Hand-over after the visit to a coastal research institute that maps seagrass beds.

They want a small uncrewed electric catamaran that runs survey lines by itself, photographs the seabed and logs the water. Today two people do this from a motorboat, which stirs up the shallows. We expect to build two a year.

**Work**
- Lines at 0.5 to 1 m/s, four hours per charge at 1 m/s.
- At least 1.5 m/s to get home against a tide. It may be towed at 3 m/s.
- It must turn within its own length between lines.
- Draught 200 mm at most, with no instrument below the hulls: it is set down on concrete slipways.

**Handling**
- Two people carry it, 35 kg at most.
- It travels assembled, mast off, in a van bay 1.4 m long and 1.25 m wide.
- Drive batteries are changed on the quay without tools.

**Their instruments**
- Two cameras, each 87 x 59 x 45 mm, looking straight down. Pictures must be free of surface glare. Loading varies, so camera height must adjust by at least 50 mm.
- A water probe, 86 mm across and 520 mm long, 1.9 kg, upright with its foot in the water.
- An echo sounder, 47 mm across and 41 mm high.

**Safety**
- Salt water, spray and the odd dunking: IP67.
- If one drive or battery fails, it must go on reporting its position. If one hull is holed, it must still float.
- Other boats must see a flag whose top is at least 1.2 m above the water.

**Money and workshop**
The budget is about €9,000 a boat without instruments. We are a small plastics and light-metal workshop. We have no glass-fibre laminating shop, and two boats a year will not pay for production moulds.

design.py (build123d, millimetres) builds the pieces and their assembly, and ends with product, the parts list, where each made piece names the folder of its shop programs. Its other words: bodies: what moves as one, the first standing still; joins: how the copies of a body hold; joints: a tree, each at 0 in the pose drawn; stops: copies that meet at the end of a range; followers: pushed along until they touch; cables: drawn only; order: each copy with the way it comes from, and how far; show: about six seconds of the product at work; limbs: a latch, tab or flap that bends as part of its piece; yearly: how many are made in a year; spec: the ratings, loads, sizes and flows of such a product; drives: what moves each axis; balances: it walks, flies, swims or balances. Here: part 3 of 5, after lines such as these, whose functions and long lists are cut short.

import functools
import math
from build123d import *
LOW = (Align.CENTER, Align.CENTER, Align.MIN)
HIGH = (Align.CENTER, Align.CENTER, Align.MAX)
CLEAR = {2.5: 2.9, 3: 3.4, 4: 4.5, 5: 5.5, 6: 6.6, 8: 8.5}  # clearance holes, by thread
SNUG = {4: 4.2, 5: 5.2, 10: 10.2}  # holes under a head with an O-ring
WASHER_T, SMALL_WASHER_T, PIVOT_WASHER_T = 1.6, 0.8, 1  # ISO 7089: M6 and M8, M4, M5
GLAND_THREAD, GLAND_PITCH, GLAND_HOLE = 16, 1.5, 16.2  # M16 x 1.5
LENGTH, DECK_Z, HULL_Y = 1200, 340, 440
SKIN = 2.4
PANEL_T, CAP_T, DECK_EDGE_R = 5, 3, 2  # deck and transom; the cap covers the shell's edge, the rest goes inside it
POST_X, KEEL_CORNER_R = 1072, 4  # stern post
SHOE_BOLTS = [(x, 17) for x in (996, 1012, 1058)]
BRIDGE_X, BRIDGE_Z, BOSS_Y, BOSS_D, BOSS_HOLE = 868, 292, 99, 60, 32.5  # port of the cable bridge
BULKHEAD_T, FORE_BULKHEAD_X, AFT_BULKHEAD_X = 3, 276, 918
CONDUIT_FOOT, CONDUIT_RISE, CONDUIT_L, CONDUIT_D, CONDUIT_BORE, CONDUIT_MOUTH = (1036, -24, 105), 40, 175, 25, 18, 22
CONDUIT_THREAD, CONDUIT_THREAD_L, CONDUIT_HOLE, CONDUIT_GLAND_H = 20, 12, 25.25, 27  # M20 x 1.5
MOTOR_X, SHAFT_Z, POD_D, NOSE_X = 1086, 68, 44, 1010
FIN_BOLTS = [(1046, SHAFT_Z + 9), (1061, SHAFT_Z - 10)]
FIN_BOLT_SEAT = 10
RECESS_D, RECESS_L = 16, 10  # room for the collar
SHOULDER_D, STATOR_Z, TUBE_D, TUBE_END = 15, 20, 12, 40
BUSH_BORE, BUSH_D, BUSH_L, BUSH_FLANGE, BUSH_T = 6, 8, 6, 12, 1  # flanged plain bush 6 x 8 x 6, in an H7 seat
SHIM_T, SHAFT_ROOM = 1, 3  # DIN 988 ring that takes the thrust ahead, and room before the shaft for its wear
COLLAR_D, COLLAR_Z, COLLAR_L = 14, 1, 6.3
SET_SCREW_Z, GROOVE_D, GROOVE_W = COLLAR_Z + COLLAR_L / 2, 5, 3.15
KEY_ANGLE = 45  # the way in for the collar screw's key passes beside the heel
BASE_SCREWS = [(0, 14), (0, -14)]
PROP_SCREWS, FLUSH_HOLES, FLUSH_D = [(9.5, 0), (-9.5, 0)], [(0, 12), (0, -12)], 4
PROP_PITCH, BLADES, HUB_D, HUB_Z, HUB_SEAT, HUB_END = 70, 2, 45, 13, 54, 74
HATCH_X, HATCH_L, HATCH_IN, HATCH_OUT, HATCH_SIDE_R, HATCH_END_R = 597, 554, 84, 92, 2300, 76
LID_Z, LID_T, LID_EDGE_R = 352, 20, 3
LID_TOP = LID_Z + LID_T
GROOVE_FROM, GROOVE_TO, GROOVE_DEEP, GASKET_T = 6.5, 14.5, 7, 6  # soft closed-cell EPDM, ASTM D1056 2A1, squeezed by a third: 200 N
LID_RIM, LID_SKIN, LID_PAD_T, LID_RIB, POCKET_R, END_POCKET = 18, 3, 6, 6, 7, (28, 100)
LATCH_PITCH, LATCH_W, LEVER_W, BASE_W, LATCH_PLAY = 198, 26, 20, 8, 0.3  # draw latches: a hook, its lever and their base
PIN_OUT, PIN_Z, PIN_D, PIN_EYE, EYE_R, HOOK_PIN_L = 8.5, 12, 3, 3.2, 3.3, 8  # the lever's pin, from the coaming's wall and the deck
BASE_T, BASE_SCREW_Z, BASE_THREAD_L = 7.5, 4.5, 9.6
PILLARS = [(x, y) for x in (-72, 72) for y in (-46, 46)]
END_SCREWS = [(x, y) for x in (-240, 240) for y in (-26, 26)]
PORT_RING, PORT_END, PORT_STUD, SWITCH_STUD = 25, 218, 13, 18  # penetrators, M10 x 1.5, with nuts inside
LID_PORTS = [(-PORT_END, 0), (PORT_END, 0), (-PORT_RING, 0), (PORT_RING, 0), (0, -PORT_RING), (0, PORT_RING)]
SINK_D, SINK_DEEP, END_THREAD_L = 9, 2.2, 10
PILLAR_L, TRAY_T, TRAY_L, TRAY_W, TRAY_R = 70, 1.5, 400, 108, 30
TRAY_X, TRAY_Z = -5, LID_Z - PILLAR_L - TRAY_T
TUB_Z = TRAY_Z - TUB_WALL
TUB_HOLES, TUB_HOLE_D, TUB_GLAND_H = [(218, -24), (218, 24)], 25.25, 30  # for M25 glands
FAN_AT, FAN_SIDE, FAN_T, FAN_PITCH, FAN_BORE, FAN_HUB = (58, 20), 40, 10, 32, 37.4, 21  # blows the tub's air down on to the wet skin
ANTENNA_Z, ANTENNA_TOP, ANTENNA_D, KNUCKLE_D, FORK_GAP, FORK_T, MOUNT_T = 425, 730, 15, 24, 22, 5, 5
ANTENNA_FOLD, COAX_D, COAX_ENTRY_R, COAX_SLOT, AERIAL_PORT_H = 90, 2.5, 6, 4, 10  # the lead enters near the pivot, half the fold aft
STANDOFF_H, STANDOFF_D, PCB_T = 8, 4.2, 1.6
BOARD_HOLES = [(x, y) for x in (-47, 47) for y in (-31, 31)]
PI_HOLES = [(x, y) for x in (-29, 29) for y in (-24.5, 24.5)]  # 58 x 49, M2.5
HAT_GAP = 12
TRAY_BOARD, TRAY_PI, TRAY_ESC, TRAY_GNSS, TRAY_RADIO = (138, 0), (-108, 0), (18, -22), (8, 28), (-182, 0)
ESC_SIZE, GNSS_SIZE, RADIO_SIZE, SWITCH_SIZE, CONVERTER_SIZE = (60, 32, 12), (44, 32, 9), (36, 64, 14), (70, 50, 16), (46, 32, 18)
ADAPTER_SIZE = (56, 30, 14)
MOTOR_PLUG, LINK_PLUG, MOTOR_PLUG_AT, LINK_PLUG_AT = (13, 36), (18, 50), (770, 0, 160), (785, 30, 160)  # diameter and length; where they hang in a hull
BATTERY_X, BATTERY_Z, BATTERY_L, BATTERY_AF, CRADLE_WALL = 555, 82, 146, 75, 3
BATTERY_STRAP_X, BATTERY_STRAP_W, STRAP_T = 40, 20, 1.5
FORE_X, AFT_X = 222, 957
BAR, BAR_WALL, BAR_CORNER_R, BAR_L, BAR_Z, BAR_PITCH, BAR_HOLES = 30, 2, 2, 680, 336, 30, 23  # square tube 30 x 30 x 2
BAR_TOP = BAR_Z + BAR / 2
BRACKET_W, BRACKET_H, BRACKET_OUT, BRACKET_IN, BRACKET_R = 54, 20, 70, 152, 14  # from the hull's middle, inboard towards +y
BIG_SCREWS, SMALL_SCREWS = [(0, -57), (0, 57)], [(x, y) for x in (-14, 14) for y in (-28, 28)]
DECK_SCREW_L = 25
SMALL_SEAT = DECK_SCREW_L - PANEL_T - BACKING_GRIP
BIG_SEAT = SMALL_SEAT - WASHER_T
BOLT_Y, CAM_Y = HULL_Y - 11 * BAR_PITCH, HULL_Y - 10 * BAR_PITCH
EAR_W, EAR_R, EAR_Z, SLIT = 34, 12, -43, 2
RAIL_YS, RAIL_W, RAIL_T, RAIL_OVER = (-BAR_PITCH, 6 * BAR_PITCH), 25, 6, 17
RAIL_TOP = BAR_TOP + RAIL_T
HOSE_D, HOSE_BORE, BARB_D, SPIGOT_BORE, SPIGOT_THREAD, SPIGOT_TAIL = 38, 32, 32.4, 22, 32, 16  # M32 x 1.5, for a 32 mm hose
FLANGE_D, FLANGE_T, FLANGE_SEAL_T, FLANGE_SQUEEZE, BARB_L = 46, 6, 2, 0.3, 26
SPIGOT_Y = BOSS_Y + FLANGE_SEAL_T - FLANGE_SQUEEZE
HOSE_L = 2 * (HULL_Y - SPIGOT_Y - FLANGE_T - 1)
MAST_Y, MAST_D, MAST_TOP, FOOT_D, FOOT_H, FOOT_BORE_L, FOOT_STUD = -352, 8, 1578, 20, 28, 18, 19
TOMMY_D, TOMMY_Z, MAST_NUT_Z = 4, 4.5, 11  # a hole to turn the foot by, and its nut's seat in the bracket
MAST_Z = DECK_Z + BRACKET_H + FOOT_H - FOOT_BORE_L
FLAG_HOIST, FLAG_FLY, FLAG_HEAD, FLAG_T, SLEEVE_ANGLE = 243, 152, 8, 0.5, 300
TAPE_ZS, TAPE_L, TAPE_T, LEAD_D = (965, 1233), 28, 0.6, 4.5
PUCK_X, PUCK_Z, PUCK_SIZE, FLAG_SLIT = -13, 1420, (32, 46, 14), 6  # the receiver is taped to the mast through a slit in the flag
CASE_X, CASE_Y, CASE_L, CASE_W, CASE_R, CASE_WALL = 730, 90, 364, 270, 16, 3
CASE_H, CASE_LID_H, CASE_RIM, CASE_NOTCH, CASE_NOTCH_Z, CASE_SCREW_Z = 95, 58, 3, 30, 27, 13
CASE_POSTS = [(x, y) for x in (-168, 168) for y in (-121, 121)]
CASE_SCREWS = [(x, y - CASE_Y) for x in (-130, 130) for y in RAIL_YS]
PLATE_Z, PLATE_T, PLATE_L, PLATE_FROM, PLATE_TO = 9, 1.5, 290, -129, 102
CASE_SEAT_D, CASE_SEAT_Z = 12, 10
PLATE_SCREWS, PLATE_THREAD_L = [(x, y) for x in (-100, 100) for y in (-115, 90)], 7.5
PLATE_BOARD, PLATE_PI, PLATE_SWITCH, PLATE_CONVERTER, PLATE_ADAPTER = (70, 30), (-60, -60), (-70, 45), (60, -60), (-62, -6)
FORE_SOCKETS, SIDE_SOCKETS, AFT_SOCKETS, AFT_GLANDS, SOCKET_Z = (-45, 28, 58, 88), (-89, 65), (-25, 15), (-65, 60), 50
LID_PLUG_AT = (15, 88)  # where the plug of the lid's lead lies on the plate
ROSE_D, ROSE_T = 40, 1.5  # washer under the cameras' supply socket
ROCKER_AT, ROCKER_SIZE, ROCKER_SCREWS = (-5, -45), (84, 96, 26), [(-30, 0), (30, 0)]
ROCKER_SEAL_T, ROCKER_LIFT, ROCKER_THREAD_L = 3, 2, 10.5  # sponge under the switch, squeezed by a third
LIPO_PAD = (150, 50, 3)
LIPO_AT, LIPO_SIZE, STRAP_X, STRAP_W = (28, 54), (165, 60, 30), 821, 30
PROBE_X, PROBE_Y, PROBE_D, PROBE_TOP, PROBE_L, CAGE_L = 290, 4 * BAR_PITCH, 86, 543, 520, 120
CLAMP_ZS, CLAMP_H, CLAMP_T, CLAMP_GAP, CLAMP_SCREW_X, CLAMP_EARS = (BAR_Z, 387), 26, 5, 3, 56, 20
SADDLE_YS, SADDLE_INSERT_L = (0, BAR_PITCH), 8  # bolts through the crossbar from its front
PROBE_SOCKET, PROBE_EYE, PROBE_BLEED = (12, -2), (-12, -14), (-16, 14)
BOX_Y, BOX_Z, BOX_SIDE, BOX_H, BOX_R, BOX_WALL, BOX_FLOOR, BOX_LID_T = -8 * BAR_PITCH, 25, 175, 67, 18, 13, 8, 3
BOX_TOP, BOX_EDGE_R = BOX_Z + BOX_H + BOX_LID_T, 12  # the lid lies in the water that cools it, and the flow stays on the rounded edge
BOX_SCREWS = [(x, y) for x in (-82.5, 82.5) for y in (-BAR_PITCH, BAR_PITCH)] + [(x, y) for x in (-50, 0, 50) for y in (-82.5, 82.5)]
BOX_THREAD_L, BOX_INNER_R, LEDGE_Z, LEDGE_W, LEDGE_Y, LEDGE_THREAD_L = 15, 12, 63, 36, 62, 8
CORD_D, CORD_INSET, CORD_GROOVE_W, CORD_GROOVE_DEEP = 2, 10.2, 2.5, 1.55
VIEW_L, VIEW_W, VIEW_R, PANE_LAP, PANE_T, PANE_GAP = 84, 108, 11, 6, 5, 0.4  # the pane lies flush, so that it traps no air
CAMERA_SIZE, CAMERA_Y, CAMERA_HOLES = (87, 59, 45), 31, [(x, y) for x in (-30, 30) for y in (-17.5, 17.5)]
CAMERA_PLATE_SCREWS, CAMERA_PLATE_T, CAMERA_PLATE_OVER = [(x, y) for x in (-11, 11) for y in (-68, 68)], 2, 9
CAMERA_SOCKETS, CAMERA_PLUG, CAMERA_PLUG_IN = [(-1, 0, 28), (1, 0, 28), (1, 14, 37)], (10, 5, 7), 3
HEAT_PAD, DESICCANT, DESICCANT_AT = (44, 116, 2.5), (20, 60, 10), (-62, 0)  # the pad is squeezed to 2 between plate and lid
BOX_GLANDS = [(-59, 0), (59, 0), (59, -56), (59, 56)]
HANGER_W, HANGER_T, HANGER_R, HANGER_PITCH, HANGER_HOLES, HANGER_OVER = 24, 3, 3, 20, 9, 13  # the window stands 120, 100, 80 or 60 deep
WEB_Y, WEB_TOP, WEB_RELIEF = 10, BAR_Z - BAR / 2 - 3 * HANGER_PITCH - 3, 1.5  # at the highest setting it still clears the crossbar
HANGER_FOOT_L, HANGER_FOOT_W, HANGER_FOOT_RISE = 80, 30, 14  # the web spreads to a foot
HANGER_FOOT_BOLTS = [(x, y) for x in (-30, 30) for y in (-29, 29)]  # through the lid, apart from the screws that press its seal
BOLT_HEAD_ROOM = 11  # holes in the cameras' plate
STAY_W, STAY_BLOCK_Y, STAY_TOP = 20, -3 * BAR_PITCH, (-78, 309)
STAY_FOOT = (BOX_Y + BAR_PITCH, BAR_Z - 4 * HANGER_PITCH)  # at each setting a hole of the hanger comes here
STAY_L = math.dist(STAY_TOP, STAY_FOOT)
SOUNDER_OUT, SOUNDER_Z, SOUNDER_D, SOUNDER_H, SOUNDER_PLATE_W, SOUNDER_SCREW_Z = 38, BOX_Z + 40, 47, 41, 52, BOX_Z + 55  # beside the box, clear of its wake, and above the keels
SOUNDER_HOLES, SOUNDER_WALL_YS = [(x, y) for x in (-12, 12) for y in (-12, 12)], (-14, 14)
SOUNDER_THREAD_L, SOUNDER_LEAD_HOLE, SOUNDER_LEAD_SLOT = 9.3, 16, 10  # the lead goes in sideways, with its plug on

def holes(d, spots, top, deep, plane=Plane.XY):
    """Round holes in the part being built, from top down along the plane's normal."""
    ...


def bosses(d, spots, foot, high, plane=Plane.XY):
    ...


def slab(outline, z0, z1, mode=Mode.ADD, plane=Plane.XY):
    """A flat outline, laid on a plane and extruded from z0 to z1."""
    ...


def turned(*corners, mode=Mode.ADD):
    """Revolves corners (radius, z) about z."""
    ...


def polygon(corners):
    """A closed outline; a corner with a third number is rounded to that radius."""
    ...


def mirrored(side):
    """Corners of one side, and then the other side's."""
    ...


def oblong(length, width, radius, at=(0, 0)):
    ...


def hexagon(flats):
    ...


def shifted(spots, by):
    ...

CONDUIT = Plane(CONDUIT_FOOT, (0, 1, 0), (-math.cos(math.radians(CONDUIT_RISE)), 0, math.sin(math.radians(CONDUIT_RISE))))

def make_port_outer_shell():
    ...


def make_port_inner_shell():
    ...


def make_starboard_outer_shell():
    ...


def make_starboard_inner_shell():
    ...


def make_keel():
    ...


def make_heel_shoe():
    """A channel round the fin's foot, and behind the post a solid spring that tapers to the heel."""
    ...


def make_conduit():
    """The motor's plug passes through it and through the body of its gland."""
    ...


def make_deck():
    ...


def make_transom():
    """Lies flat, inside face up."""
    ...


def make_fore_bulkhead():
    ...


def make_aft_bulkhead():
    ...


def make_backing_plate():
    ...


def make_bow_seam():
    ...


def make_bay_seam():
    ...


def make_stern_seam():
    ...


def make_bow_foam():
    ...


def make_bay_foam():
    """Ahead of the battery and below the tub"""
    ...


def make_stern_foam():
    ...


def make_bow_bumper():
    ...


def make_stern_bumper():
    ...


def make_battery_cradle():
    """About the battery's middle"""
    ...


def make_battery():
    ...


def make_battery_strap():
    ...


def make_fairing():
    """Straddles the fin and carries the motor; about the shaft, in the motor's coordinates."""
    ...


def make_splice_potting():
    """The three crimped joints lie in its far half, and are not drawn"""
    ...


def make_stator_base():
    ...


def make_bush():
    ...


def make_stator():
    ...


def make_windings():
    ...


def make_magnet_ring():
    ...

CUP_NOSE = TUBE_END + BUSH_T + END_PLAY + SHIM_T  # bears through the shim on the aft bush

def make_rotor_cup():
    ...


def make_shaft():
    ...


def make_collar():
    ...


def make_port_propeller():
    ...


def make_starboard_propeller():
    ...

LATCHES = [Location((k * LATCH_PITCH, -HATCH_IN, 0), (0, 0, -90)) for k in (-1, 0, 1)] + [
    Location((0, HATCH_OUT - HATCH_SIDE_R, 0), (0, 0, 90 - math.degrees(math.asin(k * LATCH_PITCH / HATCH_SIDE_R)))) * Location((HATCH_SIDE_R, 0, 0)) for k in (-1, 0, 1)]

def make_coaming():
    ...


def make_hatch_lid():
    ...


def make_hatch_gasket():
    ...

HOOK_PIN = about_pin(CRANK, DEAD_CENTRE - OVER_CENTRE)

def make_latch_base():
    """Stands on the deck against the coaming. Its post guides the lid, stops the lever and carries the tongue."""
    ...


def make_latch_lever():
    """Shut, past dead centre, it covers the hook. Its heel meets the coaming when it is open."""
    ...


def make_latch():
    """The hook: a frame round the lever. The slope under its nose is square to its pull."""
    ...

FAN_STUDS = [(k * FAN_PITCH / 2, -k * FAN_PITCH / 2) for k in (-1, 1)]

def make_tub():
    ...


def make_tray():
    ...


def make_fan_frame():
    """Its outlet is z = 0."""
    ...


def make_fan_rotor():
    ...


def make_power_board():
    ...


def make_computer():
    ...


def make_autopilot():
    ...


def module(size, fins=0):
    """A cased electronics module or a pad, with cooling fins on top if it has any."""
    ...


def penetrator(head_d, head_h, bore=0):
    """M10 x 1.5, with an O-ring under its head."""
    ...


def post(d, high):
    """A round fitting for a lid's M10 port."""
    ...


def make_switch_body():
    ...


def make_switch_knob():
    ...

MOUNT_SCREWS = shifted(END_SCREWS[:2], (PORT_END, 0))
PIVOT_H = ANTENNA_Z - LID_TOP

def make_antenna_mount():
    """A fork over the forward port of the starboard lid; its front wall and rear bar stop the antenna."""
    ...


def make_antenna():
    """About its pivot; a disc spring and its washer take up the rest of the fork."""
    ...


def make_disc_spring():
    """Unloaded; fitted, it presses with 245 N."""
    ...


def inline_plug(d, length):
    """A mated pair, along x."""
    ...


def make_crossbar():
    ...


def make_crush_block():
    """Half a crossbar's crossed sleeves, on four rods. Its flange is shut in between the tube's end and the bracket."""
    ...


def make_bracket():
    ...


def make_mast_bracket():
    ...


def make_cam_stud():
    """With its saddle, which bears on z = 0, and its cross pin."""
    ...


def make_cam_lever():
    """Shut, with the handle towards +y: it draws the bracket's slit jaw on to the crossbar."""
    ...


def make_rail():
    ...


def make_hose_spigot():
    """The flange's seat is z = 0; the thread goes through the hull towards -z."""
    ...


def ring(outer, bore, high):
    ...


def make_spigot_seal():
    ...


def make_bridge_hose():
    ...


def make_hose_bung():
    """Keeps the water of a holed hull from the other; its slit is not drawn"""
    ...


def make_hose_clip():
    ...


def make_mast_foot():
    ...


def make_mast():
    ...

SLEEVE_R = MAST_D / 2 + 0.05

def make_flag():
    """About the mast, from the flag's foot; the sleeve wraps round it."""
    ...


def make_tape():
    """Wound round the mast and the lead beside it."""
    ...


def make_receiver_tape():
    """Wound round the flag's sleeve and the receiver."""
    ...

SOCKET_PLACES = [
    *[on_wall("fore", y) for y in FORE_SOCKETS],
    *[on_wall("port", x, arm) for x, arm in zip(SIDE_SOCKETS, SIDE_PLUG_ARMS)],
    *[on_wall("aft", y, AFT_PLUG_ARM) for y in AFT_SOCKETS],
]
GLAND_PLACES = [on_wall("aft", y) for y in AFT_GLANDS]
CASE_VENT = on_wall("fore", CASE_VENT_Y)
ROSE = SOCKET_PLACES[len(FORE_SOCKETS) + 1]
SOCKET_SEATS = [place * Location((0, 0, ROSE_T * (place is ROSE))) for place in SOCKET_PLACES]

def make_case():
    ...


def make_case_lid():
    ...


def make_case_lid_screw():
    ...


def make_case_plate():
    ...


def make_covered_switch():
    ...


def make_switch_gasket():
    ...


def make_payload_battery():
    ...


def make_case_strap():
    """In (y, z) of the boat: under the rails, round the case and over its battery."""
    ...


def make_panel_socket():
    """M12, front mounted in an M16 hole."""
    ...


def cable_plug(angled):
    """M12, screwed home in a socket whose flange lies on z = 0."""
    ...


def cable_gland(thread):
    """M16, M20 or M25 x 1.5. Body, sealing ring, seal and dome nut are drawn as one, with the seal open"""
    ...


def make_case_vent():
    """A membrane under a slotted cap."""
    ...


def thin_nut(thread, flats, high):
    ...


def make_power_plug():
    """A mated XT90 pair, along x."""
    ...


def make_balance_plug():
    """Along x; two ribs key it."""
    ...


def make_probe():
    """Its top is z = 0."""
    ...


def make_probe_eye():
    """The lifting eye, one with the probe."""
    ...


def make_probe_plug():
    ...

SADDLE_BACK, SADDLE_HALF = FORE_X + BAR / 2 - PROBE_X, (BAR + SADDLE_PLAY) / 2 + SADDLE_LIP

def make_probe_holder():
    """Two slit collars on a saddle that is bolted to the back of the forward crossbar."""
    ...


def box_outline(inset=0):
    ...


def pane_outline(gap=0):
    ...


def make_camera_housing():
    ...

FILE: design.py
def make_camera_lid():
    with BuildPart() as lid:
        slab(box_outline(), 0, BOX_LID_T)
        holes(CLEAR[4], BOX_SCREWS, BOX_LID_T, BOX_LID_T)
        holes(GLAND_HOLE, BOX_GLANDS, BOX_LID_T, BOX_LID_T)
        holes(SNUG[5], HANGER_FOOT_BOLTS, BOX_LID_T, BOX_LID_T)
    return lid.part


def make_camera_seal():
    side, radius = BOX_SIDE - 2 * CORD_INSET, BOX_INNER_R + BOX_WALL - CORD_INSET
    with BuildPart() as cord:
        path = oblong(side, side, radius).wire()
        with BuildSketch(Plane(path @ 0, z_dir=path % 0)):
            Circle(CORD_D / 2)
        sweep(path=path)
    return cord.part


def make_camera_window():
    with BuildPart() as pane:
        slab(pane_outline(), 0, PANE_T)
    return pane.part


CAMERA_SCREWS = [spot for y in (-CAMERA_Y, CAMERA_Y) for spot in shifted(CAMERA_HOLES, (0, y))]


def make_camera_plate():
    with BuildPart() as plate:
        slab(oblong(2 * (CAMERA_HOLES[-1][0] + CAMERA_PLATE_OVER), BOX_SIDE - 2 * BOX_WALL - 2, 6), 0, CAMERA_PLATE_T)
        holes(CLEAR[3], CAMERA_PLATE_SCREWS + CAMERA_SCREWS, CAMERA_PLATE_T, CAMERA_PLATE_T)
        holes(BOLT_HEAD_ROOM, HANGER_FOOT_BOLTS, CAMERA_PLATE_T, CAMERA_PLATE_T)
    return plate.part


def plug_section(play=0):
    """Two cut corners key it."""
    half, high = CAMERA_PLUG[0] / 2 + play, CAMERA_PLUG[1] / 2 + play
    return polygon(mirrored([(half, -high), (half, high - 1), (half - 1, high)]))


def camera_socket(end, y, z):
    """On the socket's floor; z points out."""
    return facing((end * (CAMERA_SIZE[0] / 2 - CAMERA_PLUG_IN), y, z), (end, 0, 0), (0, end, 0))


def make_camera():
    """Its back is z = 0; five lenses look down."""
    length, width, high = CAMERA_SIZE
    with BuildPart() as camera:
        slab(oblong(length, width, 6), 5 - high, 0)
        bosses(15, [(-22, -12), (22, -12), (0, 0), (-22, 12), (22, 12)], -high, 5)
        holes(3, CAMERA_HOLES, 0, 7.5)
        for socket in CAMERA_SOCKETS:
            slab(plug_section(0.1), 0, CAMERA_PLUG_IN, Mode.SUBTRACT, Plane(up(-LEDGE_Z) * camera_socket(*socket)))
    return camera.part


def make_camera_plug():
    with BuildPart() as plug:
        slab(plug_section(), 0, CAMERA_PLUG[2])
    return plug.part


def angle_section(long_leg, short_leg):
    """A bent strip's section: the long leg stands on +y against x = 0, the short leg lies on y = 0 towards +x."""
    return polygon([(0, long_leg), (0, 0, HANGER_R + HANGER_T), (short_leg, 0), (short_leg, HANGER_T), (HANGER_T, HANGER_T, HANGER_R), (HANGER_T, long_leg)])


HANGER_ZS = [BAR_Z - BOX_TOP - k * HANGER_PITCH for k in range(HANGER_HOLES)]
STRIP_Y, STRIP_Z, STRIP_TOP = BAR_PITCH - WEB_Y, HANGER_ZS[-1] - HANGER_OVER, HANGER_ZS[0] + HANGER_OVER
HANGER_FOOT_HOLES = [(x, y - WEB_Y) for x, y in HANGER_FOOT_BOLTS if y > 0]


def hanger_spread():
    """The web below the strips, in (x, z), with a relief under each of their bends."""
    neck = BAR / 2 - HANGER_R - WEB_RELIEF
    return polygon(mirrored([(HANGER_FOOT_L / 2, 0), (HANGER_FOOT_L / 2, HANGER_FOOT_RISE, 6), (neck, STRIP_Z - 10, 6), (neck, STRIP_Z, 1.4), (neck + WEB_RELIEF, STRIP_Z)]))


def hanger_strip():
    """A strip and its fold, in (y, z)."""
    near, far, top = STRIP_Y - HANGER_W / 2, STRIP_Y + HANGER_W / 2, WEB_TOP - BOX_TOP
    return polygon([(0, STRIP_Z), (far, STRIP_Z, 3), (far, STRIP_TOP, 3), (near, STRIP_TOP, 3), (near, top, WEB_RELIEF), (0, top)])


def hanger_foot():
    return polygon(mirrored([(HANGER_FOOT_L / 2, 0), (HANGER_FOOT_L / 2, HANGER_FOOT_W, 6)]))


def make_hanger():
    """The web's back is y = 0; both strips and the foot are folded towards +y."""
    half, far = BAR / 2, STRIP_Y + HANGER_W / 2
    channel = polygon(mirrored([(half + HANGER_T, 0, HANGER_R + HANGER_T), (half + HANGER_T, far), (half, far), (half, HANGER_T, HANGER_R)]))
    with BuildPart() as foot:
        slab(angle_section(STRIP_Z, HANGER_FOOT_W), -HANGER_FOOT_L / 2, HANGER_FOOT_L / 2, plane=Plane.YZ)
        slab(hanger_spread(), -HANGER_FOOT_W, 0, Mode.INTERSECT, Plane.XZ)
        slab(hanger_foot(), 0, STRIP_Z, Mode.INTERSECT)
    with BuildPart() as hanger:
        slab(channel, STRIP_Z, STRIP_TOP)
        slab(hanger_strip(), -BAR, BAR, Mode.INTERSECT, Plane.YZ)
        add(foot.part)
        holes(CLEAR[8], [(STRIP_Y, z) for z in HANGER_ZS], BAR, 2 * BAR, Plane.YZ)
        holes(CLEAR[5], HANGER_FOOT_HOLES, HANGER_T, HANGER_T)
    return hanger.part


SOUNDER_UP, SOUNDER_FOOT = SOUNDER_SCREW_Z + 10 - SOUNDER_Z, SOUNDER_OUT + SOUNDER_D / 2


def sounder_notch():
    """A seat for the sounder's boss, open to the foot's end."""
    half = SOUNDER_LEAD_SLOT / 2
    with BuildSketch() as notch:
        with Locations((SOUNDER_OUT, 0)):
            Circle(SOUNDER_LEAD_HOLE / 2)
        add(polygon([(SOUNDER_OUT, -half), (SOUNDER_FOOT - 2, -half), (SOUNDER_FOOT + 1, -half - 3), (SOUNDER_FOOT + 1, half + 3), (SOUNDER_FOOT - 2, half), (SOUNDER_OUT, half)]))
    return notch.sketch


def make_sounder_bracket():
    with BuildPart() as angle:
        slab(angle_section(SOUNDER_UP, SOUNDER_FOOT), -SOUNDER_PLATE_W / 2, SOUNDER_PLATE_W / 2, plane=Plane.XZ)
        holes(CLEAR[4], [(y, SOUNDER_SCREW_Z - SOUNDER_Z) for y in SOUNDER_WALL_YS], HANGER_T, HANGER_T, Plane.YZ)
        holes(CLEAR[3], shifted(SOUNDER_HOLES, (SOUNDER_OUT, 0)), HANGER_T, HANGER_T)
        slab(sounder_notch(), 0, HANGER_T, Mode.SUBTRACT)
    return angle.part


def make_echo_sounder():
    with BuildPart() as sounder:
        turned((0, -SOUNDER_H), (SOUNDER_D / 2, -SOUNDER_H, 3), (SOUNDER_D / 2, 0), (7, 0), (7, 12), (0, 12))
        holes(3, SOUNDER_HOLES, 0, 7)
    return sounder.part


def make_stay():
    with BuildPart() as stay:
        with BuildSketch():
            SlotCenterToCenter(STAY_L, STAY_W)
        extrude(amount=HANGER_T)
        holes(CLEAR[8], [(-STAY_L / 2, 0), (STAY_L / 2, 0)], HANGER_T, HANGER_T)
    return stay.part


def make_stay_block():
    """Hangs under the crossbar at z = 0; its front is in line with the hangers."""
    y, z = STAY_TOP[0] - STAY_BLOCK_Y, STAY_TOP[1] - BAR_Z + BAR / 2
    with BuildPart() as lug:
        slab(polygon([(-12, 0), (y + 11, 0), (y + 11, z - 11, 9), (-12, z - 11, 9)]), -BAR / 2 - HANGER_T, BAR / 2, plane=Plane.YZ)
        holes(9, [(0, 0)], 0, 14)
        holes(9, [(y, z)], 15 - BAR / 2 - HANGER_T, 15, Plane.YZ)
    return lug.part


# ---------------------------------------------------------------- standard fasteners


def socket_screw(d, length):
    head, key = {3: (5.5, 2.5), 4: (7, 3), 5: (8.5, 4), 6: (10, 5), 8: (13, 6)}[d]
    with BuildPart() as screw:
        turned((0, -length), (0.39 * d, -length), (d / 2, 0.11 * d - length), (d / 2, 0), (head / 2, 0), (head / 2, 0.9 * d), (head / 2 - 0.09 * d, d), (0, d))
        slab(hexagon(key), 0.45 * d, d, Mode.SUBTRACT)
    return screw.part


def button_screw(d, length):
    head, high, key = {2.5: (4.7, 1.4, 1.5), 3: (5.7, 1.65, 2), 4: (7.6, 2.2, 2.5), 5: (9.5, 2.75, 3), 8: (14, 4.4, 5)}[d]
    with BuildPart() as screw:
        with BuildSketch(Plane.XZ):
            with BuildLine():
                Polyline((0.21 * head, high), (0, high), (0, -length), (0.39 * d, -length), (d / 2, 0.11 * d - length), (d / 2, 0), (head / 2, 0), (head / 2, 0.15 * high))
                RadiusArc((head / 2, 0.15 * high), (0.21 * head, high), -0.6 * head)
            make_face()
        revolve(axis=Axis.Z)
        slab(hexagon(key), 0.4 * high, high, Mode.SUBTRACT)
    return screw.part


def make_set_screw():
    with BuildPart() as screw:
        turned((0, -4), (1.15, -4), (1.5, -3.65), (1.5, 0), (0, 0))
        slab(hexagon(1.5), -1.6, 0, Mode.SUBTRACT)
    return screw.part


def lock_nut(d):
    flats, hex_h, high = {3: (5.5, 2.4, 4), 4: (7, 3.2, 5), 5: (8, 4.7, 6.2), 6: (10, 5.2, 7), 8: (13, 6.8, 9.2)}[d]
    with BuildPart() as nut:
        slab(hexagon(flats), 0, hex_h)
        turned((0, hex_h), (0.47 * flats, hex_h), (0.4 * flats, high), (0, high))
        holes(d, [(0, 0)], high, high)
    return nut.part


def dowel(d, length):
    with BuildPart() as pin:
        Cylinder(d / 2, length, align=LOW)
        chamfer(pin.edges().filter_by(GeomType.CIRCLE), 0.3)
    return pin.part


def heat_insert(d, length):
    with BuildPart() as insert:
        Cylinder(d / 2 + 0.5, length, align=HIGH)
        holes(d, [(0, 0)], 0, length)
    return insert.part


def hex_pillar(d, flats, length, stud=0):
    with BuildPart() as pillar:
        slab(hexagon(flats), 0, length)
        holes(d, [(0, 0)], length, min(12, length - 4))
        bosses(d, [(0, 0)], -stud, stud) if stud else holes(d, [(0, 0)], 12, 12)
    return pillar.part


# ---------------------------------------------------------------- where the copies stand; port before starboard


def facing(origin, z_dir, x_dir=None):
    return Plane(origin=origin, x_dir=x_dir, z_dir=z_dir).location


def at(spots, z, upright=1):
    """Places at a height; -1 turns them upside down."""
    return [Location((x, y, z), (0 if upright > 0 else 180, 0, 0)) for x, y in spots]


def on(frames, *places):
    return [frame * place for frame in frames for place in places]


def up(z):
    return Location((0, 0, z))


SIDES = (-1, 1)
HULLS = [Location((0, side * HULL_Y, 0)) for side in SIDES]
MOTORS = on(HULLS, Location((MOTOR_X, 0, SHAFT_Z), (0, 90, 0)))
BAYS = on(HULLS, Location((HATCH_X, 0, 0)))
LIDS = [BAYS[0] * Rotation(0, 0, 180), BAYS[1]]
CORNERS = [(x, side, end) for side in SIDES for x, end in ((FORE_X, -1), (AFT_X, 1))]
BRACKETS = [Location((x, side * HULL_Y, DECK_Z), (0, 0, 90 + 90 * side)) for x, side, _ in CORNERS]
SPIGOTS = [facing((BRIDGE_X, side * (HULL_Y - SPIGOT_Y), BRIDGE_Z), (0, -side, 0), (1, 0, 0)) for side in SIDES]
CASE = Location((CASE_X, CASE_Y, RAIL_TOP))
PROBE = Location((PROBE_X, PROBE_Y, 0))
BOX = Location((FORE_X, BOX_Y, BOX_Z))
MOUNT = BAYS[1] * Location((-PORT_END, 0, LID_TOP))
MAST = Location((AFT_X, MAST_Y, 0))
SOUNDER = Location((FORE_X, BOX_Y + BOX_SIDE / 2, SOUNDER_Z), (0, 0, 90))
TRAY_TOP, PLATE_TOP, CASE_TOP = TRAY_Z + TRAY_T, PLATE_Z + PLATE_T, CASE_H + CASE_LID_H
COLLARS = on(MOTORS, Rotation(0, 0, KEY_ANGLE))
CATCHES = on(on(LIDS, up(DECK_Z)), *LATCHES)
FANS = on(BAYS, Location((*FAN_AT, TRAY_TOP)))
BOARDS = on(BAYS, Location((*TRAY_BOARD, TRAY_Z + STANDOFF_H))) + [CASE * Location((*PLATE_BOARD, PLATE_Z + STANDOFF_H))]
COMPUTERS = [BAYS[1] * Location((*TRAY_PI, TRAY_Z + STANDOFF_H)), CASE * Location((*PLATE_PI, PLATE_Z + STANDOFF_H))]
SWITCH = BAYS[1] * Location((*LID_PORTS[5], LID_TOP))
CAMERA_PLUGS = [camera_socket(end, y + side * CAMERA_Y, z) for end, y, z in CAMERA_SOCKETS for side in SIDES]
HANGER_YS = (BOX_Y - BAR_PITCH, BOX_Y + BAR_PITCH)
STAY_FACE = FORE_X - BAR / 2 - 2 * HANGER_T
RAIL_ENDS = [(x, y) for y in RAIL_YS for x in (FORE_X, AFT_X)]
LID_PLUG = CASE * Location((*LID_PLUG_AT, PLATE_TOP + LINK_PLUG[0] / 2))
BALANCE_PLUG = Location((879, 168, 527), (0, 50, 0))
POWER_PLUGS = [  # by the port aft bracket, in the cameras' supply, on the payload battery's leads, and on each hull's battery
    Location((890, -475, DECK_Z + 11), (0, 0, 24)) * Rotation(90, 0, 0), Location((964, -450, DECK_Z + BRACKET_H + 11), (0, 0, 25)) * Rotation(90, 0, 0),
    Location((948, -414, DECK_Z + BRACKET_H + 11), (0, 0, 25)) * Rotation(90, 0, 0), Location((700, -122, 320), (0, -8, 12)) * Rotation(90, 0, 0),
    Location((1028, 162, 424), (0, 50, 0)), *on(HULLS, Location((BATTERY_X, 0, BATTERY_Z + BATTERY_AF / 2 + 5.5)))]


def across(y, z, half, flip=1):
    """On a bracket's outer face (flip 1) or inner face (-1), half from its middle, y inboard of the hull's middle."""
    return [facing((x + flip * end * half, side * (HULL_Y - y), z), (flip * end, 0, 0), (0, 0, -side * end * flip)) for x, side, end in CORNERS]


HALF_W, HALF_EAR = BRACKET_W / 2, EAR_W / 2
PLACES = {
    "Deck": on(HULLS, up(DECK_Z)),
    "Transom": on(HULLS, facing((LENGTH, 0, 0), (-1, 0, 0), (0, -1, 0))),
    "Fore bulkhead": on(HULLS, Plane.YZ.offset(FORE_BULKHEAD_X).location),
    "Aft bulkhead": on(HULLS, Plane.YZ.offset(AFT_BULKHEAD_X).location),
    "Backing plate": on(BRACKETS, up(-PANEL_T)),
    "Conduit": on(HULLS, CONDUIT.location),
    "Conduit gland": on(HULLS, CONDUIT.offset(CONDUIT_L).location),
    "Battery": on(HULLS, Location((BATTERY_X, 0, BATTERY_Z))),
    "Battery strap": on(HULLS, *at([(BATTERY_X - BATTERY_STRAP_X, 0), (BATTERY_X + BATTERY_STRAP_X, 0)], BATTERY_Z)),
    "Bush": on(MOTORS, *at([(0, 0)], RECESS_L, -1), up(TUBE_END)),

    "Thrust washer": on(MOTORS, up(COLLAR_Z + COLLAR_L)),
    "Thrust shim": on(MOTORS, up(CUP_NOSE - SHIM_T)),
    "Collar screw": on(COLLARS, facing((GROOVE_D / 2 + 4, 0, SET_SCREW_Z), (1, 0, 0))),
    "Motor screw": on(MOTORS, *at(BASE_SCREWS, POST_X - MOTOR_X + 2, -1)),
    "Propeller screw": on(MOTORS, *at(PROP_SCREWS, HUB_SEAT)),
    "Fin bolt": on(HULLS, *[facing((x, FIN_BOLT_SEAT, z), (0, 1, 0)) for x, z in FIN_BOLTS + SHOE_BOLTS]),
    "Fin nut": on(HULLS, *[facing((x, -FIN_BOLT_SEAT, z), (0, -1, 0), (0, 0, 1)) for x, z in FIN_BOLTS + SHOE_BOLTS]),
    "Coaming": on(LIDS, up(DECK_Z)),
    "Hatch lid": on(LIDS, up(LID_Z)),
    "Hatch gasket": on(LIDS, up(LID_Z + GROOVE_DEEP - GASKET_T)),
    "Latch pin": on(CATCHES, facing((PIN_OUT, -LEVER_W / 2, PIN_Z), (0, 1, 0))),
    "Hook pin": on(CATCHES, *[facing((HOOK_PIN[0], side * (LATCH_W / 2 - HOOK_PIN_L), HOOK_PIN[1]), (0, side, 0)) for side in SIDES]),
    "Latch screw": on(CATCHES, facing((BASE_T, 0, BASE_SCREW_Z), (1, 0, 0))),
    "Pillar": on(BAYS, *at(PILLARS, TRAY_TOP)),
    "Pillar screw": on(BAYS, *at(PILLARS, LID_TOP - SINK_DEEP)),
    "Tub screw": on(BAYS, *at(PILLARS, TUB_Z, -1)),
    "Lid end screw": on(BAYS[:1], *at(END_SCREWS, LID_TOP - SINK_DEEP)) + on(BAYS[1:], *at(END_SCREWS[2:], LID_TOP - SINK_DEEP)),
    "Tub": on(BAYS, up(TUB_Z)),
    "Tub gland": on(BAYS, *at(TUB_HOLES, TUB_Z, -1)),
    "Tub gland nut": on(BAYS, *at(TUB_HOLES, TRAY_Z)),
    "Port nut": on(BAYS, *at(LID_PORTS, LID_TOP - LID_PAD_T, -1)),
    "Motor plug": on(HULLS, Location(MOTOR_PLUG_AT)),
    "Link plug": [*on(HULLS, Location(LINK_PLUG_AT)), LID_PLUG],
    "Tray": on(BAYS, up(TRAY_Z)),
    "Fan stud": on(FANS, *at(FAN_STUDS, -TRAY_T)),
    "Fan nut": on(FANS, *at(FAN_STUDS, FAN_T)),
    "End plug": on(BAYS[:1], *at(LID_PORTS[:2], LID_TOP)),
    "Blanking plug": on(BAYS[:1], *at(LID_PORTS[3:], LID_TOP)) + on(BAYS[1:], *at(LID_PORTS[3:5], LID_TOP)),
    "Vent plug": on(BAYS, *at(LID_PORTS[2:3], LID_TOP)),
    "Satellite antenna": on(BAYS[1:], *at(LID_PORTS[1:2], LID_TOP)),
    "Mount screw": on([MOUNT], *at(MOUNT_SCREWS, MOUNT_T)),
    "Board standoff": on(BOARDS, *at(BOARD_HOLES, -STANDOFF_H)),
    "Board screw": on(BOARDS, *at(BOARD_HOLES, PCB_T)),
    "Computer standoff": on(COMPUTERS, *at(PI_HOLES, -STANDOFF_H)),
    "Autopilot spacer": on(COMPUTERS[:1], *at(PI_HOLES, PCB_T)),
    "Computer screw": on(COMPUTERS[:1], *at(PI_HOLES, 2 * PCB_T + HAT_GAP)) + on(COMPUTERS[1:], *at(PI_HOLES, PCB_T)),
    "Speed controller": on(BAYS, *at([TRAY_ESC], TRAY_TOP)),
    "Deck screw": on(BRACKETS, *at(BIG_SCREWS, BIG_SEAT + WASHER_T)),
    "Deck washer": on(BRACKETS, *at(BIG_SCREWS, BIG_SEAT)),
    "Small deck screw": on(BRACKETS, *at(SMALL_SCREWS, SMALL_SEAT)),
    "Crossbar": at([(FORE_X, 0), (AFT_X, 0)], BAR_Z),
    "Bracket bolt": across(BOLT_Y, BAR_Z, HALF_W + WASHER_T),
    "Cam lever": across(CAM_Y, BAR_Z, HALF_W),
    "Bracket washer": across(BOLT_Y, BAR_Z, HALF_W) + across(BOLT_Y, BAR_Z, HALF_W, -1) + across(CAM_Y, BAR_Z, HALF_W, -1),
    "Bracket nut": across(BOLT_Y, BAR_Z, HALF_W + WASHER_T, -1) + across(CAM_Y, BAR_Z, HALF_W + WASHER_T, -1),
    "Jaw bolt": across(CAM_Y, DECK_Z + EAR_Z, HALF_EAR + WASHER_T),
    "Jaw washer": across(CAM_Y, DECK_Z + EAR_Z, HALF_EAR) + across(CAM_Y, DECK_Z + EAR_Z, HALF_EAR, -1),
    "Jaw nut": across(CAM_Y, DECK_Z + EAR_Z, HALF_EAR + WASHER_T, -1),
    "Spigot seal": on(SPIGOTS, up(-FLANGE_SEAL_T)),
    "Spigot nut": on(SPIGOTS, *at([(0, 0)], BOSS_Y - SPIGOT_Y - SKIN, -1)),
    "Hose clip": on(SPIGOTS, Location((0, 0, FLANGE_T + 6), (0, 0, 0))),
    "Rail": at([(0, y) for y in RAIL_YS], BAR_TOP),
    "Rail bolt": at(RAIL_ENDS, RAIL_TOP),
    "Rail nut": at(RAIL_ENDS, BAR_TOP - BAR, -1),
    "Case screw": on([CASE], *at(CASE_SCREWS, CASE_SEAT_Z)),
    "Plate screw": on([CASE], *at(PLATE_SCREWS, PLATE_TOP)),
    "Case lid screw": on([CASE], *at(CASE_POSTS, CASE_H + CASE_SCREW_Z)),
    "Switch screw": on([CASE], *at(shifted(ROCKER_SCREWS, ROCKER_AT), CASE_TOP - CASE_WALL, -1)),
    "Panel socket": on([CASE], *SOCKET_SEATS),
    "Panel nut": on(on([CASE], *SOCKET_PLACES, *GLAND_PLACES), *at([(0, 0)], -CASE_WALL, -1)) + on([BOX], *at(BOX_GLANDS, BOX_H, -1))
    + on([CASE * CASE_VENT], *at([(0, 0)], -CASE_WALL, -1)),
    "Straight plug": on([CASE], *SOCKET_SEATS[:len(FORE_SOCKETS)]),
    "Angled plug": on([CASE], *SOCKET_SEATS[len(FORE_SOCKETS):]),
    "Cable gland": on([CASE], *GLAND_PLACES) + on([BOX], *at(BOX_GLANDS, BOX_H + BOX_LID_T)),
    "Clamp screw": on([PROBE], *[facing((CLAMP_SCREW_X, -CLAMP_EARS / 2, z), (0, -1, 0)) for z in CLAMP_ZS]),
    "Clamp nut": on([PROBE], *[facing((CLAMP_SCREW_X, CLAMP_EARS / 2, z), (0, 1, 0), (0, 0, 1)) for z in CLAMP_ZS]),
    "Saddle bolt": on([PROBE], *[facing((SADDLE_BACK - BAR - WASHER_T, y, BAR_Z), (-1, 0, 0)) for y in SADDLE_YS]),
    "Saddle washer": on([PROBE], *[facing((SADDLE_BACK - BAR, y, BAR_Z), (-1, 0, 0)) for y in SADDLE_YS]),
    "Saddle insert": on([PROBE], *[facing((SADDLE_BACK, y, BAR_Z), (-1, 0, 0)) for y in SADDLE_YS]),
    "Insert": [Location((FORE_X, STAY_BLOCK_Y, BAR_TOP - BAR)), facing((STAY_FACE + HANGER_T, *STAY_TOP), (-1, 0, 0))],
    "Camera": on([BOX], *at([(0, -CAMERA_Y), (0, CAMERA_Y)], LEDGE_Z)),
    "Camera screw": on([BOX], *at(CAMERA_SCREWS + CAMERA_PLATE_SCREWS, LEDGE_Z + CAMERA_PLATE_T)) + on([SOUNDER], *at(shifted(SOUNDER_HOLES, (SOUNDER_OUT, 0)), HANGER_T)),
    "Camera plug": [BOX * place for place in CAMERA_PLUGS],
    "Box screw": on([BOX], *at(BOX_SCREWS, BOX_H + BOX_LID_T)),
    "Hanger": [Location((FORE_X, BOX_Y + side * WEB_Y, BOX_TOP), (0, 0, 90 - 90 * side)) for side in SIDES],
    "Foot bolt": on([BOX], *at(HANGER_FOOT_BOLTS, BOX_H, -1)),
    "Foot nut": on([BOX], *at(HANGER_FOOT_BOLTS, BOX_H + BOX_LID_T + HANGER_T)),
    "Hanger bolt": [facing((FORE_X - BAR / 2 - HANGER_T, y, BAR_Z), (-1, 0, 0)) for y in HANGER_YS],
    "Hanger nut": [facing((FORE_X + BAR / 2 + HANGER_T, y, BAR_Z), (1, 0, 0)) for y in HANGER_YS] + [facing((STAY_FACE + 2 * HANGER_T, *STAY_FOOT), (1, 0, 0))],
    "Stay screw": [facing((STAY_FACE, *spot), (-1, 0, 0)) for spot in (STAY_TOP, STAY_FOOT)],
    "Sounder washer": on([SOUNDER], *[facing((HANGER_T, y, SOUNDER_SCREW_Z - SOUNDER_Z), (1, 0, 0)) for y in SOUNDER_WALL_YS]),
    "Sounder screw": on([SOUNDER], *[facing((HANGER_T + SMALL_WASHER_T, y, SOUNDER_SCREW_Z - SOUNDER_Z), (1, 0, 0)) for y in SOUNDER_WALL_YS]),
    "Tape": on([MAST], *[up(z) for z in TAPE_ZS]),
    "Crush block": [Location((x, 0, BAR_Z), (0, 0, 90 - 90 * side)) for x in (FORE_X, AFT_X) for side in SIDES],
}


def copies(piece, places):
    return [place * piece for place in places]


if __name__ == "__main__":
    assembly = Compound(children=[
        HULLS[0] * make_port_outer_shell(),  # Port outer shell-1
        HULLS[0] * make_port_inner_shell(),  # Port inner shell-1
        HULLS[1] * make_starboard_outer_shell(),  # Starboard outer shell-1
        HULLS[1] * make_starboard_inner_shell(),  # Starboard inner shell-1
        *copies(make_keel(), HULLS),  # Keel
        *copies(make_heel_shoe(), HULLS),  # Heel shoe
        *copies(make_deck(), PLACES["Deck"]),  # Deck
        *copies(make_transom(), PLACES["Transom"]),  # Transom
        *copies(make_fore_bulkhead(), PLACES["Fore bulkhead"]),  # Fore bulkhead
        *copies(make_aft_bulkhead(), PLACES["Aft bulkhead"]),  # Aft bulkhead
        *copies(make_backing_plate(), PLACES["Backing plate"]),  # Backing plate
        *copies(make_conduit(), PLACES["Conduit"]),  # Conduit
        *copies(cable_gland(CONDUIT_THREAD), PLACES["Conduit gland"]),  # Conduit gland
        *copies(make_bow_seam(), HULLS),  # Bow seam
        *copies(make_bay_seam(), HULLS),  # Bay seam
        *copies(make_stern_seam(), HULLS),  # Stern seam
        *copies(make_bow_foam(), HULLS),  # Bow foam
        *copies(make_bay_foam(), HULLS),  # Bay foam
        *copies(make_stern_foam(), HULLS),  # Stern foam
        *copies(make_bow_bumper(), HULLS),  # Bow bumper
        *copies(make_stern_bumper(), HULLS),  # Stern bumper
        *copies(make_battery_cradle(), PLACES["Battery"]),  # Battery cradle
        *copies(make_battery(), PLACES["Battery"]),  # Battery
        *copies(make_battery_strap(), PLACES["Battery strap"]),  # Battery strap
        *copies(make_fairing(), MOTORS),  # Fairing
        *copies(make_stator_base(), MOTORS),  # Stator base
        *copies(make_splice_potting(), MOTORS),  # Splice potting
        *copies(make_bush(), PLACES["Bush"]),  # Bush
        *copies(make_stator(), MOTORS),  # Stator
        *copies(make_windings(), MOTORS),  # Windings
        *copies(make_magnet_ring(), MOTORS),  # Magnet ring
        *copies(make_rotor_cup(), MOTORS),  # Rotor cup
        *copies(make_shaft(), MOTORS),  # Shaft
        *copies(make_collar(), COLLARS),  # Collar
        *copies(ring(12, 6.4, WASHER_T), PLACES["Thrust washer"]),  # Thrust washer
        *copies(ring(BUSH_FLANGE, BUSH_BORE + 0.05, SHIM_T), PLACES["Thrust shim"]),  # Thrust shim
        *copies(make_set_screw(), PLACES["Collar screw"]),  # Collar screw
        *copies(socket_screw(3, 20), PLACES["Motor screw"]),  # Motor screw
        MOTORS[0] * make_port_propeller(),  # Port propeller-1
        MOTORS[1] * make_starboard_propeller(),  # Starboard propeller-1
        *copies(socket_screw(3, 12), PLACES["Propeller screw"]),  # Propeller screw
        *copies(socket_screw(4, 25), PLACES["Fin bolt"]),  # Fin bolt
        *copies(lock_nut(4), PLACES["Fin nut"]),  # Fin nut
        *copies(make_coaming(), PLACES["Coaming"]),  # Coaming
        *copies(make_hatch_lid(), PLACES["Hatch lid"]),  # Hatch lid
        *copies(make_hatch_gasket(), PLACES["Hatch gasket"]),  # Hatch gasket
        *copies(make_latch_base(), CATCHES),  # Latch base
        *copies(make_latch_lever(), CATCHES),  # Latch lever
        *copies(make_latch(), CATCHES),  # Latch
        *copies(dowel(PIN_D, LEVER_W), PLACES["Latch pin"]),  # Latch pin
        *copies(dowel(PIN_D, HOOK_PIN_L), PLACES["Hook pin"]),  # Hook pin
        *copies(button_screw(4, 16), PLACES["Latch screw"]),  # Latch screw
        *copies(hex_pillar(4, 7, PILLAR_L), PLACES["Pillar"]),  # Pillar
        *copies(button_screw(4, 25), PLACES["Pillar screw"]),  # Pillar screw
        *copies(button_screw(4, 10), PLACES["Tub screw"]),  # Tub screw
        *copies(button_screw(4, 8), PLACES["Lid end screw"]),  # Lid end screw
        *copies(make_tub(), PLACES["Tub"]),  # Tub
        *copies(cable_gland(25), PLACES["Tub gland"]),  # Tub gland
        *copies(thin_nut(25, 32, 6), PLACES["Tub gland nut"]),  # Tub gland nut
        *copies(thin_nut(10, 16, 5), PLACES["Port nut"]),  # Port nut
        *copies(inline_plug(*MOTOR_PLUG), PLACES["Motor plug"]),  # Motor plug
        *copies(inline_plug(*LINK_PLUG), PLACES["Link plug"]),  # Link plug
        *copies(make_tray(), PLACES["Tray"]),  # Tray
        *copies(make_fan_frame(), FANS),  # Fan frame
        *copies(make_fan_rotor(), FANS),  # Fan rotor
        *copies(dowel(3, 16), PLACES["Fan stud"]),  # Fan stud
        *copies(lock_nut(3), PLACES["Fan nut"]),  # Fan nut
        *copies(penetrator(25, 10), PLACES["End plug"]),  # End plug
        *copies(penetrator(20, 8), PLACES["Blanking plug"]),  # Blanking plug
        *copies(post(14, 37), PLACES["Vent plug"]),  # Vent plug
        *copies(post(20, 44), PLACES["Satellite antenna"]),  # Satellite antenna
        MOUNT * penetrator(18, AERIAL_PORT_H, 3),  # Aerial penetrator-1
        MOUNT * make_antenna_mount(),  # Antenna mount-1
        *copies(button_screw(4, 16), PLACES["Mount screw"]),  # Mount screw
        MOUNT * up(PIVOT_H) * make_antenna(),  # Antenna-1
        MOUNT * facing((0, -FORK_GAP / 2, PIVOT_H), (0, 1, 0)) * ring(10, 5.3, PIVOT_WASHER_T),  # Pivot washer-1
        MOUNT * facing((0, PIVOT_WASHER_T - FORK_GAP / 2, PIVOT_H), (0, 1, 0)) * make_disc_spring(),  # Disc spring-1
        MOUNT * facing((0, -FORK_GAP / 2 - FORK_T, PIVOT_H), (0, -1, 0)) * socket_screw(5, 40),  # Pivot bolt-1
        MOUNT * facing((0, FORK_GAP / 2 + FORK_T, PIVOT_H), (0, 1, 0)) * lock_nut(5),  # Pivot nut-1
        SWITCH * make_switch_body(),  # Power switch-1
        SWITCH * make_switch_knob(),  # Switch knob-1
        *copies(make_power_board(), BOARDS),  # Power board
        *copies(ring(STANDOFF_D, 3, STANDOFF_H), PLACES["Board standoff"]),  # Board standoff
        *copies(button_screw(3, 6), PLACES["Board screw"]),  # Board screw
        *copies(make_computer(), COMPUTERS),  # Computer
        *copies(ring(STANDOFF_D, 2.5, STANDOFF_H), PLACES["Computer standoff"]),  # Computer standoff
        *copies(hex_pillar(2.5, 5, HAT_GAP, 6), PLACES["Autopilot spacer"]),  # Autopilot spacer
        COMPUTERS[0] * up(PCB_T + HAT_GAP) * make_autopilot(),  # Autopilot-1
        *copies(button_screw(2.5, 6), PLACES["Computer screw"]),  # Computer screw
        *copies(module(ESC_SIZE, 5), PLACES["Speed controller"]),  # Speed controller
        BAYS[1] * Location((*TRAY_GNSS, TRAY_TOP)) * module(GNSS_SIZE),  # Satellite receiver-1
        BAYS[1] * Location((*TRAY_RADIO, TRAY_TOP)) * module(RADIO_SIZE),  # Radio-1
        *copies(make_bracket(), [BRACKETS[0], *BRACKETS[2:]]),  # Bracket
        BRACKETS[1] * make_mast_bracket(),  # Mast bracket-1
        *copies(socket_screw(6, DECK_SCREW_L), PLACES["Deck screw"]),  # Deck screw
        *copies(ring(12, 6.4, WASHER_T), PLACES["Deck washer"]),  # Deck washer
        *copies(socket_screw(4, DECK_SCREW_L), PLACES["Small deck screw"]),  # Small deck screw
        *copies(make_crossbar(), PLACES["Crossbar"]),  # Crossbar
        *copies(make_crush_block(), PLACES["Crush block"]),  # Crush block
        *copies(socket_screw(8, 70), PLACES["Bracket bolt"]),  # Bracket bolt
        *copies(make_cam_stud(), PLACES["Cam lever"]),  # Cam stud
        *copies(make_cam_lever(), PLACES["Cam lever"]),  # Cam lever
        *copies(ring(16, 8.4, WASHER_T), PLACES["Bracket washer"]),  # Bracket washer
        *copies(lock_nut(8), PLACES["Bracket nut"]),  # Bracket nut
        *copies(socket_screw(6, 45), PLACES["Jaw bolt"]),  # Jaw bolt
        *copies(ring(12, 6.4, WASHER_T), PLACES["Jaw washer"]),  # Jaw washer
        *copies(lock_nut(6), PLACES["Jaw nut"]),  # Jaw nut
        *copies(make_hose_spigot(), SPIGOTS),  # Hose spigot
        *copies(make_spigot_seal(), PLACES["Spigot seal"]),  # Spigot seal
        *copies(thin_nut(SPIGOT_THREAD, 39, 7), PLACES["Spigot nut"]),  # Spigot nut
        facing((BRIDGE_X, -HOSE_L / 2, BRIDGE_Z), (0, 1, 0)) * make_bridge_hose(),  # Bridge hose-1
        *copies(make_hose_clip(), PLACES["Hose clip"]),  # Hose clip
        *copies(make_hose_bung(), SPIGOTS),  # Hose bung
        *copies(make_rail(), PLACES["Rail"]),  # Rail
        *copies(button_screw(8, 50), PLACES["Rail bolt"]),  # Rail bolt
        *copies(lock_nut(8), PLACES["Rail nut"]),  # Rail nut
        CASE * make_case(),  # Case-1
        CASE * up(CASE_H) * make_case_lid(),  # Case lid-1
        *copies(make_case_lid_screw(), PLACES["Case lid screw"]),  # Case lid screw
        CASE * up(PLATE_Z) * make_case_plate(),  # Case plate-1
        *copies(button_screw(5, 16), PLACES["Case screw"]),  # Case screw
        *copies(button_screw(3, 8), PLACES["Plate screw"]),  # Plate screw
        CASE * Location((*PLATE_CONVERTER, PLATE_TOP)) * module(CONVERTER_SIZE, 5),  # Converter-1
        CASE * Location((*PLATE_ADAPTER, PLATE_TOP)) * module(ADAPTER_SIZE),  # Serial adapter-1
        CASE * Location((*ROCKER_AT, CASE_TOP)) * make_switch_gasket(),  # Switch gasket-1
        CASE * Location((*PLATE_SWITCH, PLATE_TOP)) * module(SWITCH_SIZE),  # Network switch-1
        CASE * Location((*ROCKER_AT, CASE_TOP + ROCKER_LIFT)) * make_covered_switch(),  # Payload switch-1
        *copies(button_screw(4, 14), PLACES["Switch screw"]),  # Switch screw
        CASE * Location((*LIPO_AT, CASE_TOP)) * module(LIPO_PAD),  # Battery pad-1
        CASE * Location((*LIPO_AT, CASE_TOP + LIPO_PAD[2])) * make_payload_battery(),  # Payload battery-1
        Location((STRAP_X, CASE_Y, RAIL_TOP)) * make_case_strap(),  # Case strap-1
        CASE * ROSE * ring(ROSE_D, GLAND_HOLE, ROSE_T),  # Socket washer-1
        *copies(make_panel_socket(), PLACES["Panel socket"]),  # Panel socket
        *copies(thin_nut(GLAND_THREAD, 19, 3), PLACES["Panel nut"]),  # Panel nut
        *copies(cable_plug(False), PLACES["Straight plug"]),  # Straight plug
        *copies(cable_plug(True), PLACES["Angled plug"]),  # Angled plug
        *copies(cable_gland(GLAND_THREAD), PLACES["Cable gland"]),  # Cable gland
        CASE * CASE_VENT * make_case_vent(),  # Case vent-1
        *copies(make_power_plug(), POWER_PLUGS),  # Power plug
        BALANCE_PLUG * make_balance_plug(),  # Balance plug-1
        PROBE * up(PROBE_TOP) * make_probe(),  # Probe-1
        PROBE * Location((*PROBE_EYE, PROBE_TOP)) * make_probe_eye(),  # Probe eye-1
        PROBE * Location((*PROBE_SOCKET, PROBE_TOP)) * make_probe_plug(),  # Probe plug-1
        PROBE * make_probe_holder(),  # Probe holder-1
        *copies(socket_screw(5, 30), PLACES["Clamp screw"]),  # Clamp screw
        *copies(lock_nut(5), PLACES["Clamp nut"]),  # Clamp nut
        *copies(socket_screw(8, 40), PLACES["Saddle bolt"]),  # Saddle bolt
        *copies(ring(16, 8.4, WASHER_T), PLACES["Saddle washer"]),  # Saddle washer
        *copies(heat_insert(8, SADDLE_INSERT_L), PLACES["Saddle insert"]),  # Saddle insert
        *copies(heat_insert(8, 12), PLACES["Insert"]),  # Insert
        Location((FORE_X, STAY_BLOCK_Y, BAR_TOP)) * socket_screw(8, 40),  # Bar screw-1
        BOX * make_camera_housing(),  # Camera housing-1
        BOX * make_camera_window(),  # Camera window-1
        BOX * up(LEDGE_Z) * make_camera_plate(),  # Camera plate-1
        *copies(make_camera(), PLACES["Camera"]),  # Camera
        *copies(button_screw(3, 8), PLACES["Camera screw"]),  # Camera screw
        *copies(make_camera_plug(), PLACES["Camera plug"]),  # Camera plug
        BOX * up(LEDGE_Z + CAMERA_PLATE_T) * module(HEAT_PAD),  # Heat pad-1
        BOX * Location((*DESICCANT_AT, BOX_FLOOR)) * module(DESICCANT),  # Desiccant-1
        BOX * up(BOX_H - CORD_GROOVE_DEEP + CORD_D / 2) * make_camera_seal(),  # Camera seal-1
        BOX * up(BOX_H) * make_camera_lid(),  # Camera lid-1
        *copies(socket_screw(4, 16), PLACES["Box screw"]),  # Box screw
        *copies(make_hanger(), PLACES["Hanger"]),  # Hanger
        *copies(button_screw(5, 16), PLACES["Foot bolt"]),  # Foot bolt
        *copies(lock_nut(5), PLACES["Foot nut"]),  # Foot nut
        *copies(button_screw(8, 50), PLACES["Hanger bolt"]),  # Hanger bolt
        *copies(lock_nut(8), PLACES["Hanger nut"]),  # Hanger nut
        facing((STAY_FACE, *[(a + b) / 2 for a, b in zip(STAY_TOP, STAY_FOOT)]), (1, 0, 0), (0, *[a - b for a, b in zip(STAY_TOP, STAY_FOOT)])) * make_stay(),  # Stay-1
        Location((FORE_X, STAY_BLOCK_Y, BAR_TOP - BAR)) * make_stay_block(),  # Stay block-1
        *copies(button_screw(8, 16), PLACES["Stay screw"]),  # Stay screw
        SOUNDER * make_sounder_bracket(),  # Sounder bracket-1
        SOUNDER * Location((SOUNDER_OUT, 0, 0)) * make_echo_sounder(),  # Echo sounder-1
        *copies(ring(9, 4.3, SMALL_WASHER_T), PLACES["Sounder washer"]),  # Sounder washer
        *copies(button_screw(4, 12), PLACES["Sounder screw"]),  # Sounder screw
        MAST * at([(0, 0)], DECK_Z + MAST_NUT_Z, -1)[0] * lock_nut(8),  # Mast nut-1
        MAST * up(DECK_Z + BRACKET_H) * make_mast_foot(),  # Mast foot-1
        MAST * up(MAST_Z) * make_mast(),  # Mast-1
        MAST * up(MAST_TOP - FLAG_HOIST) * make_flag(),  # Flag-1
        MAST * facing((PUCK_X, -SLEEVE_R - FLAG_T, PUCK_Z), (0, -1, 0), (1, 0, 0)) * module(PUCK_SIZE),  # Mast antenna-1
        MAST * up(PUCK_Z) * make_receiver_tape(),  # Receiver tape-1
        *copies(make_tape(), PLACES["Tape"]),  # Tape
    ])


# ---------------------------------------------------------------- the product


def made(name, material, finish, **more):
    return {name: {"folder": name.lower().replace(" ", "_"), "material": material, "finish": finish, **more}}


def bought(name, what, material, finish, grams, **more):
    return {name: {"bought": what, "material": material, "finish": finish, "grams": grams, **more}}


def stainless(name, what):
    return {name: {"bought": what, "material": "stainless steel 316", "finish": "stainless steel"}}


def thread(male, d, pitch, z0, z1, spots=((0, 0),)):
    return [{"male": male, "d": d, "pitch": pitch, "from": [x, y, z0], "to": [x, y, z1]} for x, y in spots]


YELLOW, BLACK, ANODISED = "#e2ae00 plastic", "#16171c plastic", "black anodised"
AL, AL_SHEET, STEEL = "aluminium 6061-T6", "aluminium 5052-H32", "stainless steel 316"
PORT_THREAD = thread(True, 10, 1.5, 0, -PORT_STUD)
MOTOR_KIT = "flooded brushless outrunner motor kit 3016, 12 slots, 14 poles, 470 KV, 14.8 V, 30 A, potted stator and magnet ring"
ENCLOSURE = "junction box 364 x 270 x 153 with screwed lid and gasket, IP67, drilled by its supplier"
SONDE = "CTD, pH and oxygen probe 86 x 520 with lifting eye, 12 V, RS-232"
ROTARY = "sealed rotary switch M10, off, standby and run at 45 degree steps, two poles, with knob and detent, IP68, 24 V 3 A"
QUICK_RELEASE = "quick-release cam lever M8 x 68, handle 46"
SEALING_SCREW = "button head sealing screw M5 x 16 with O-ring under the head"
FAN = "axial fan 40 x 40 x 10, 5 V 0.9 W, 11 m3/h"
SEAM = "methacrylate adhesive resin, run in as two fillets and through a glass tape 70 wide, 200 g/m2"

PIECES = {
    **made("Port outer shell", "ASA", YELLOW), **made("Port inner shell", "ASA", YELLOW),
    **made("Starboard outer shell", "ASA", YELLOW), **made("Starboard inner shell", "ASA", YELLOW),
    **made("Keel", "ASA", YELLOW), **made("Deck", "ASA", YELLOW), **made("Transom", "ASA", YELLOW), **made("Heel shoe", "PA12", YELLOW),
    **made("Fore bulkhead", "ASA", "light grey plastic"), **made("Aft bulkhead", "ASA", "light grey plastic"),
    **made("Backing plate", "aluminium 6063-T6", "aluminium"),
    **made("Conduit", "ASA", YELLOW, threads=thread(False, CONDUIT_THREAD, GLAND_PITCH, CONDUIT_L, CONDUIT_L - CONDUIT_THREAD_L)),
    **made("Bow bumper", "PA12", BLACK), **made("Stern bumper", "PA12", BLACK), **made("Battery cradle", "PA12", BLACK),
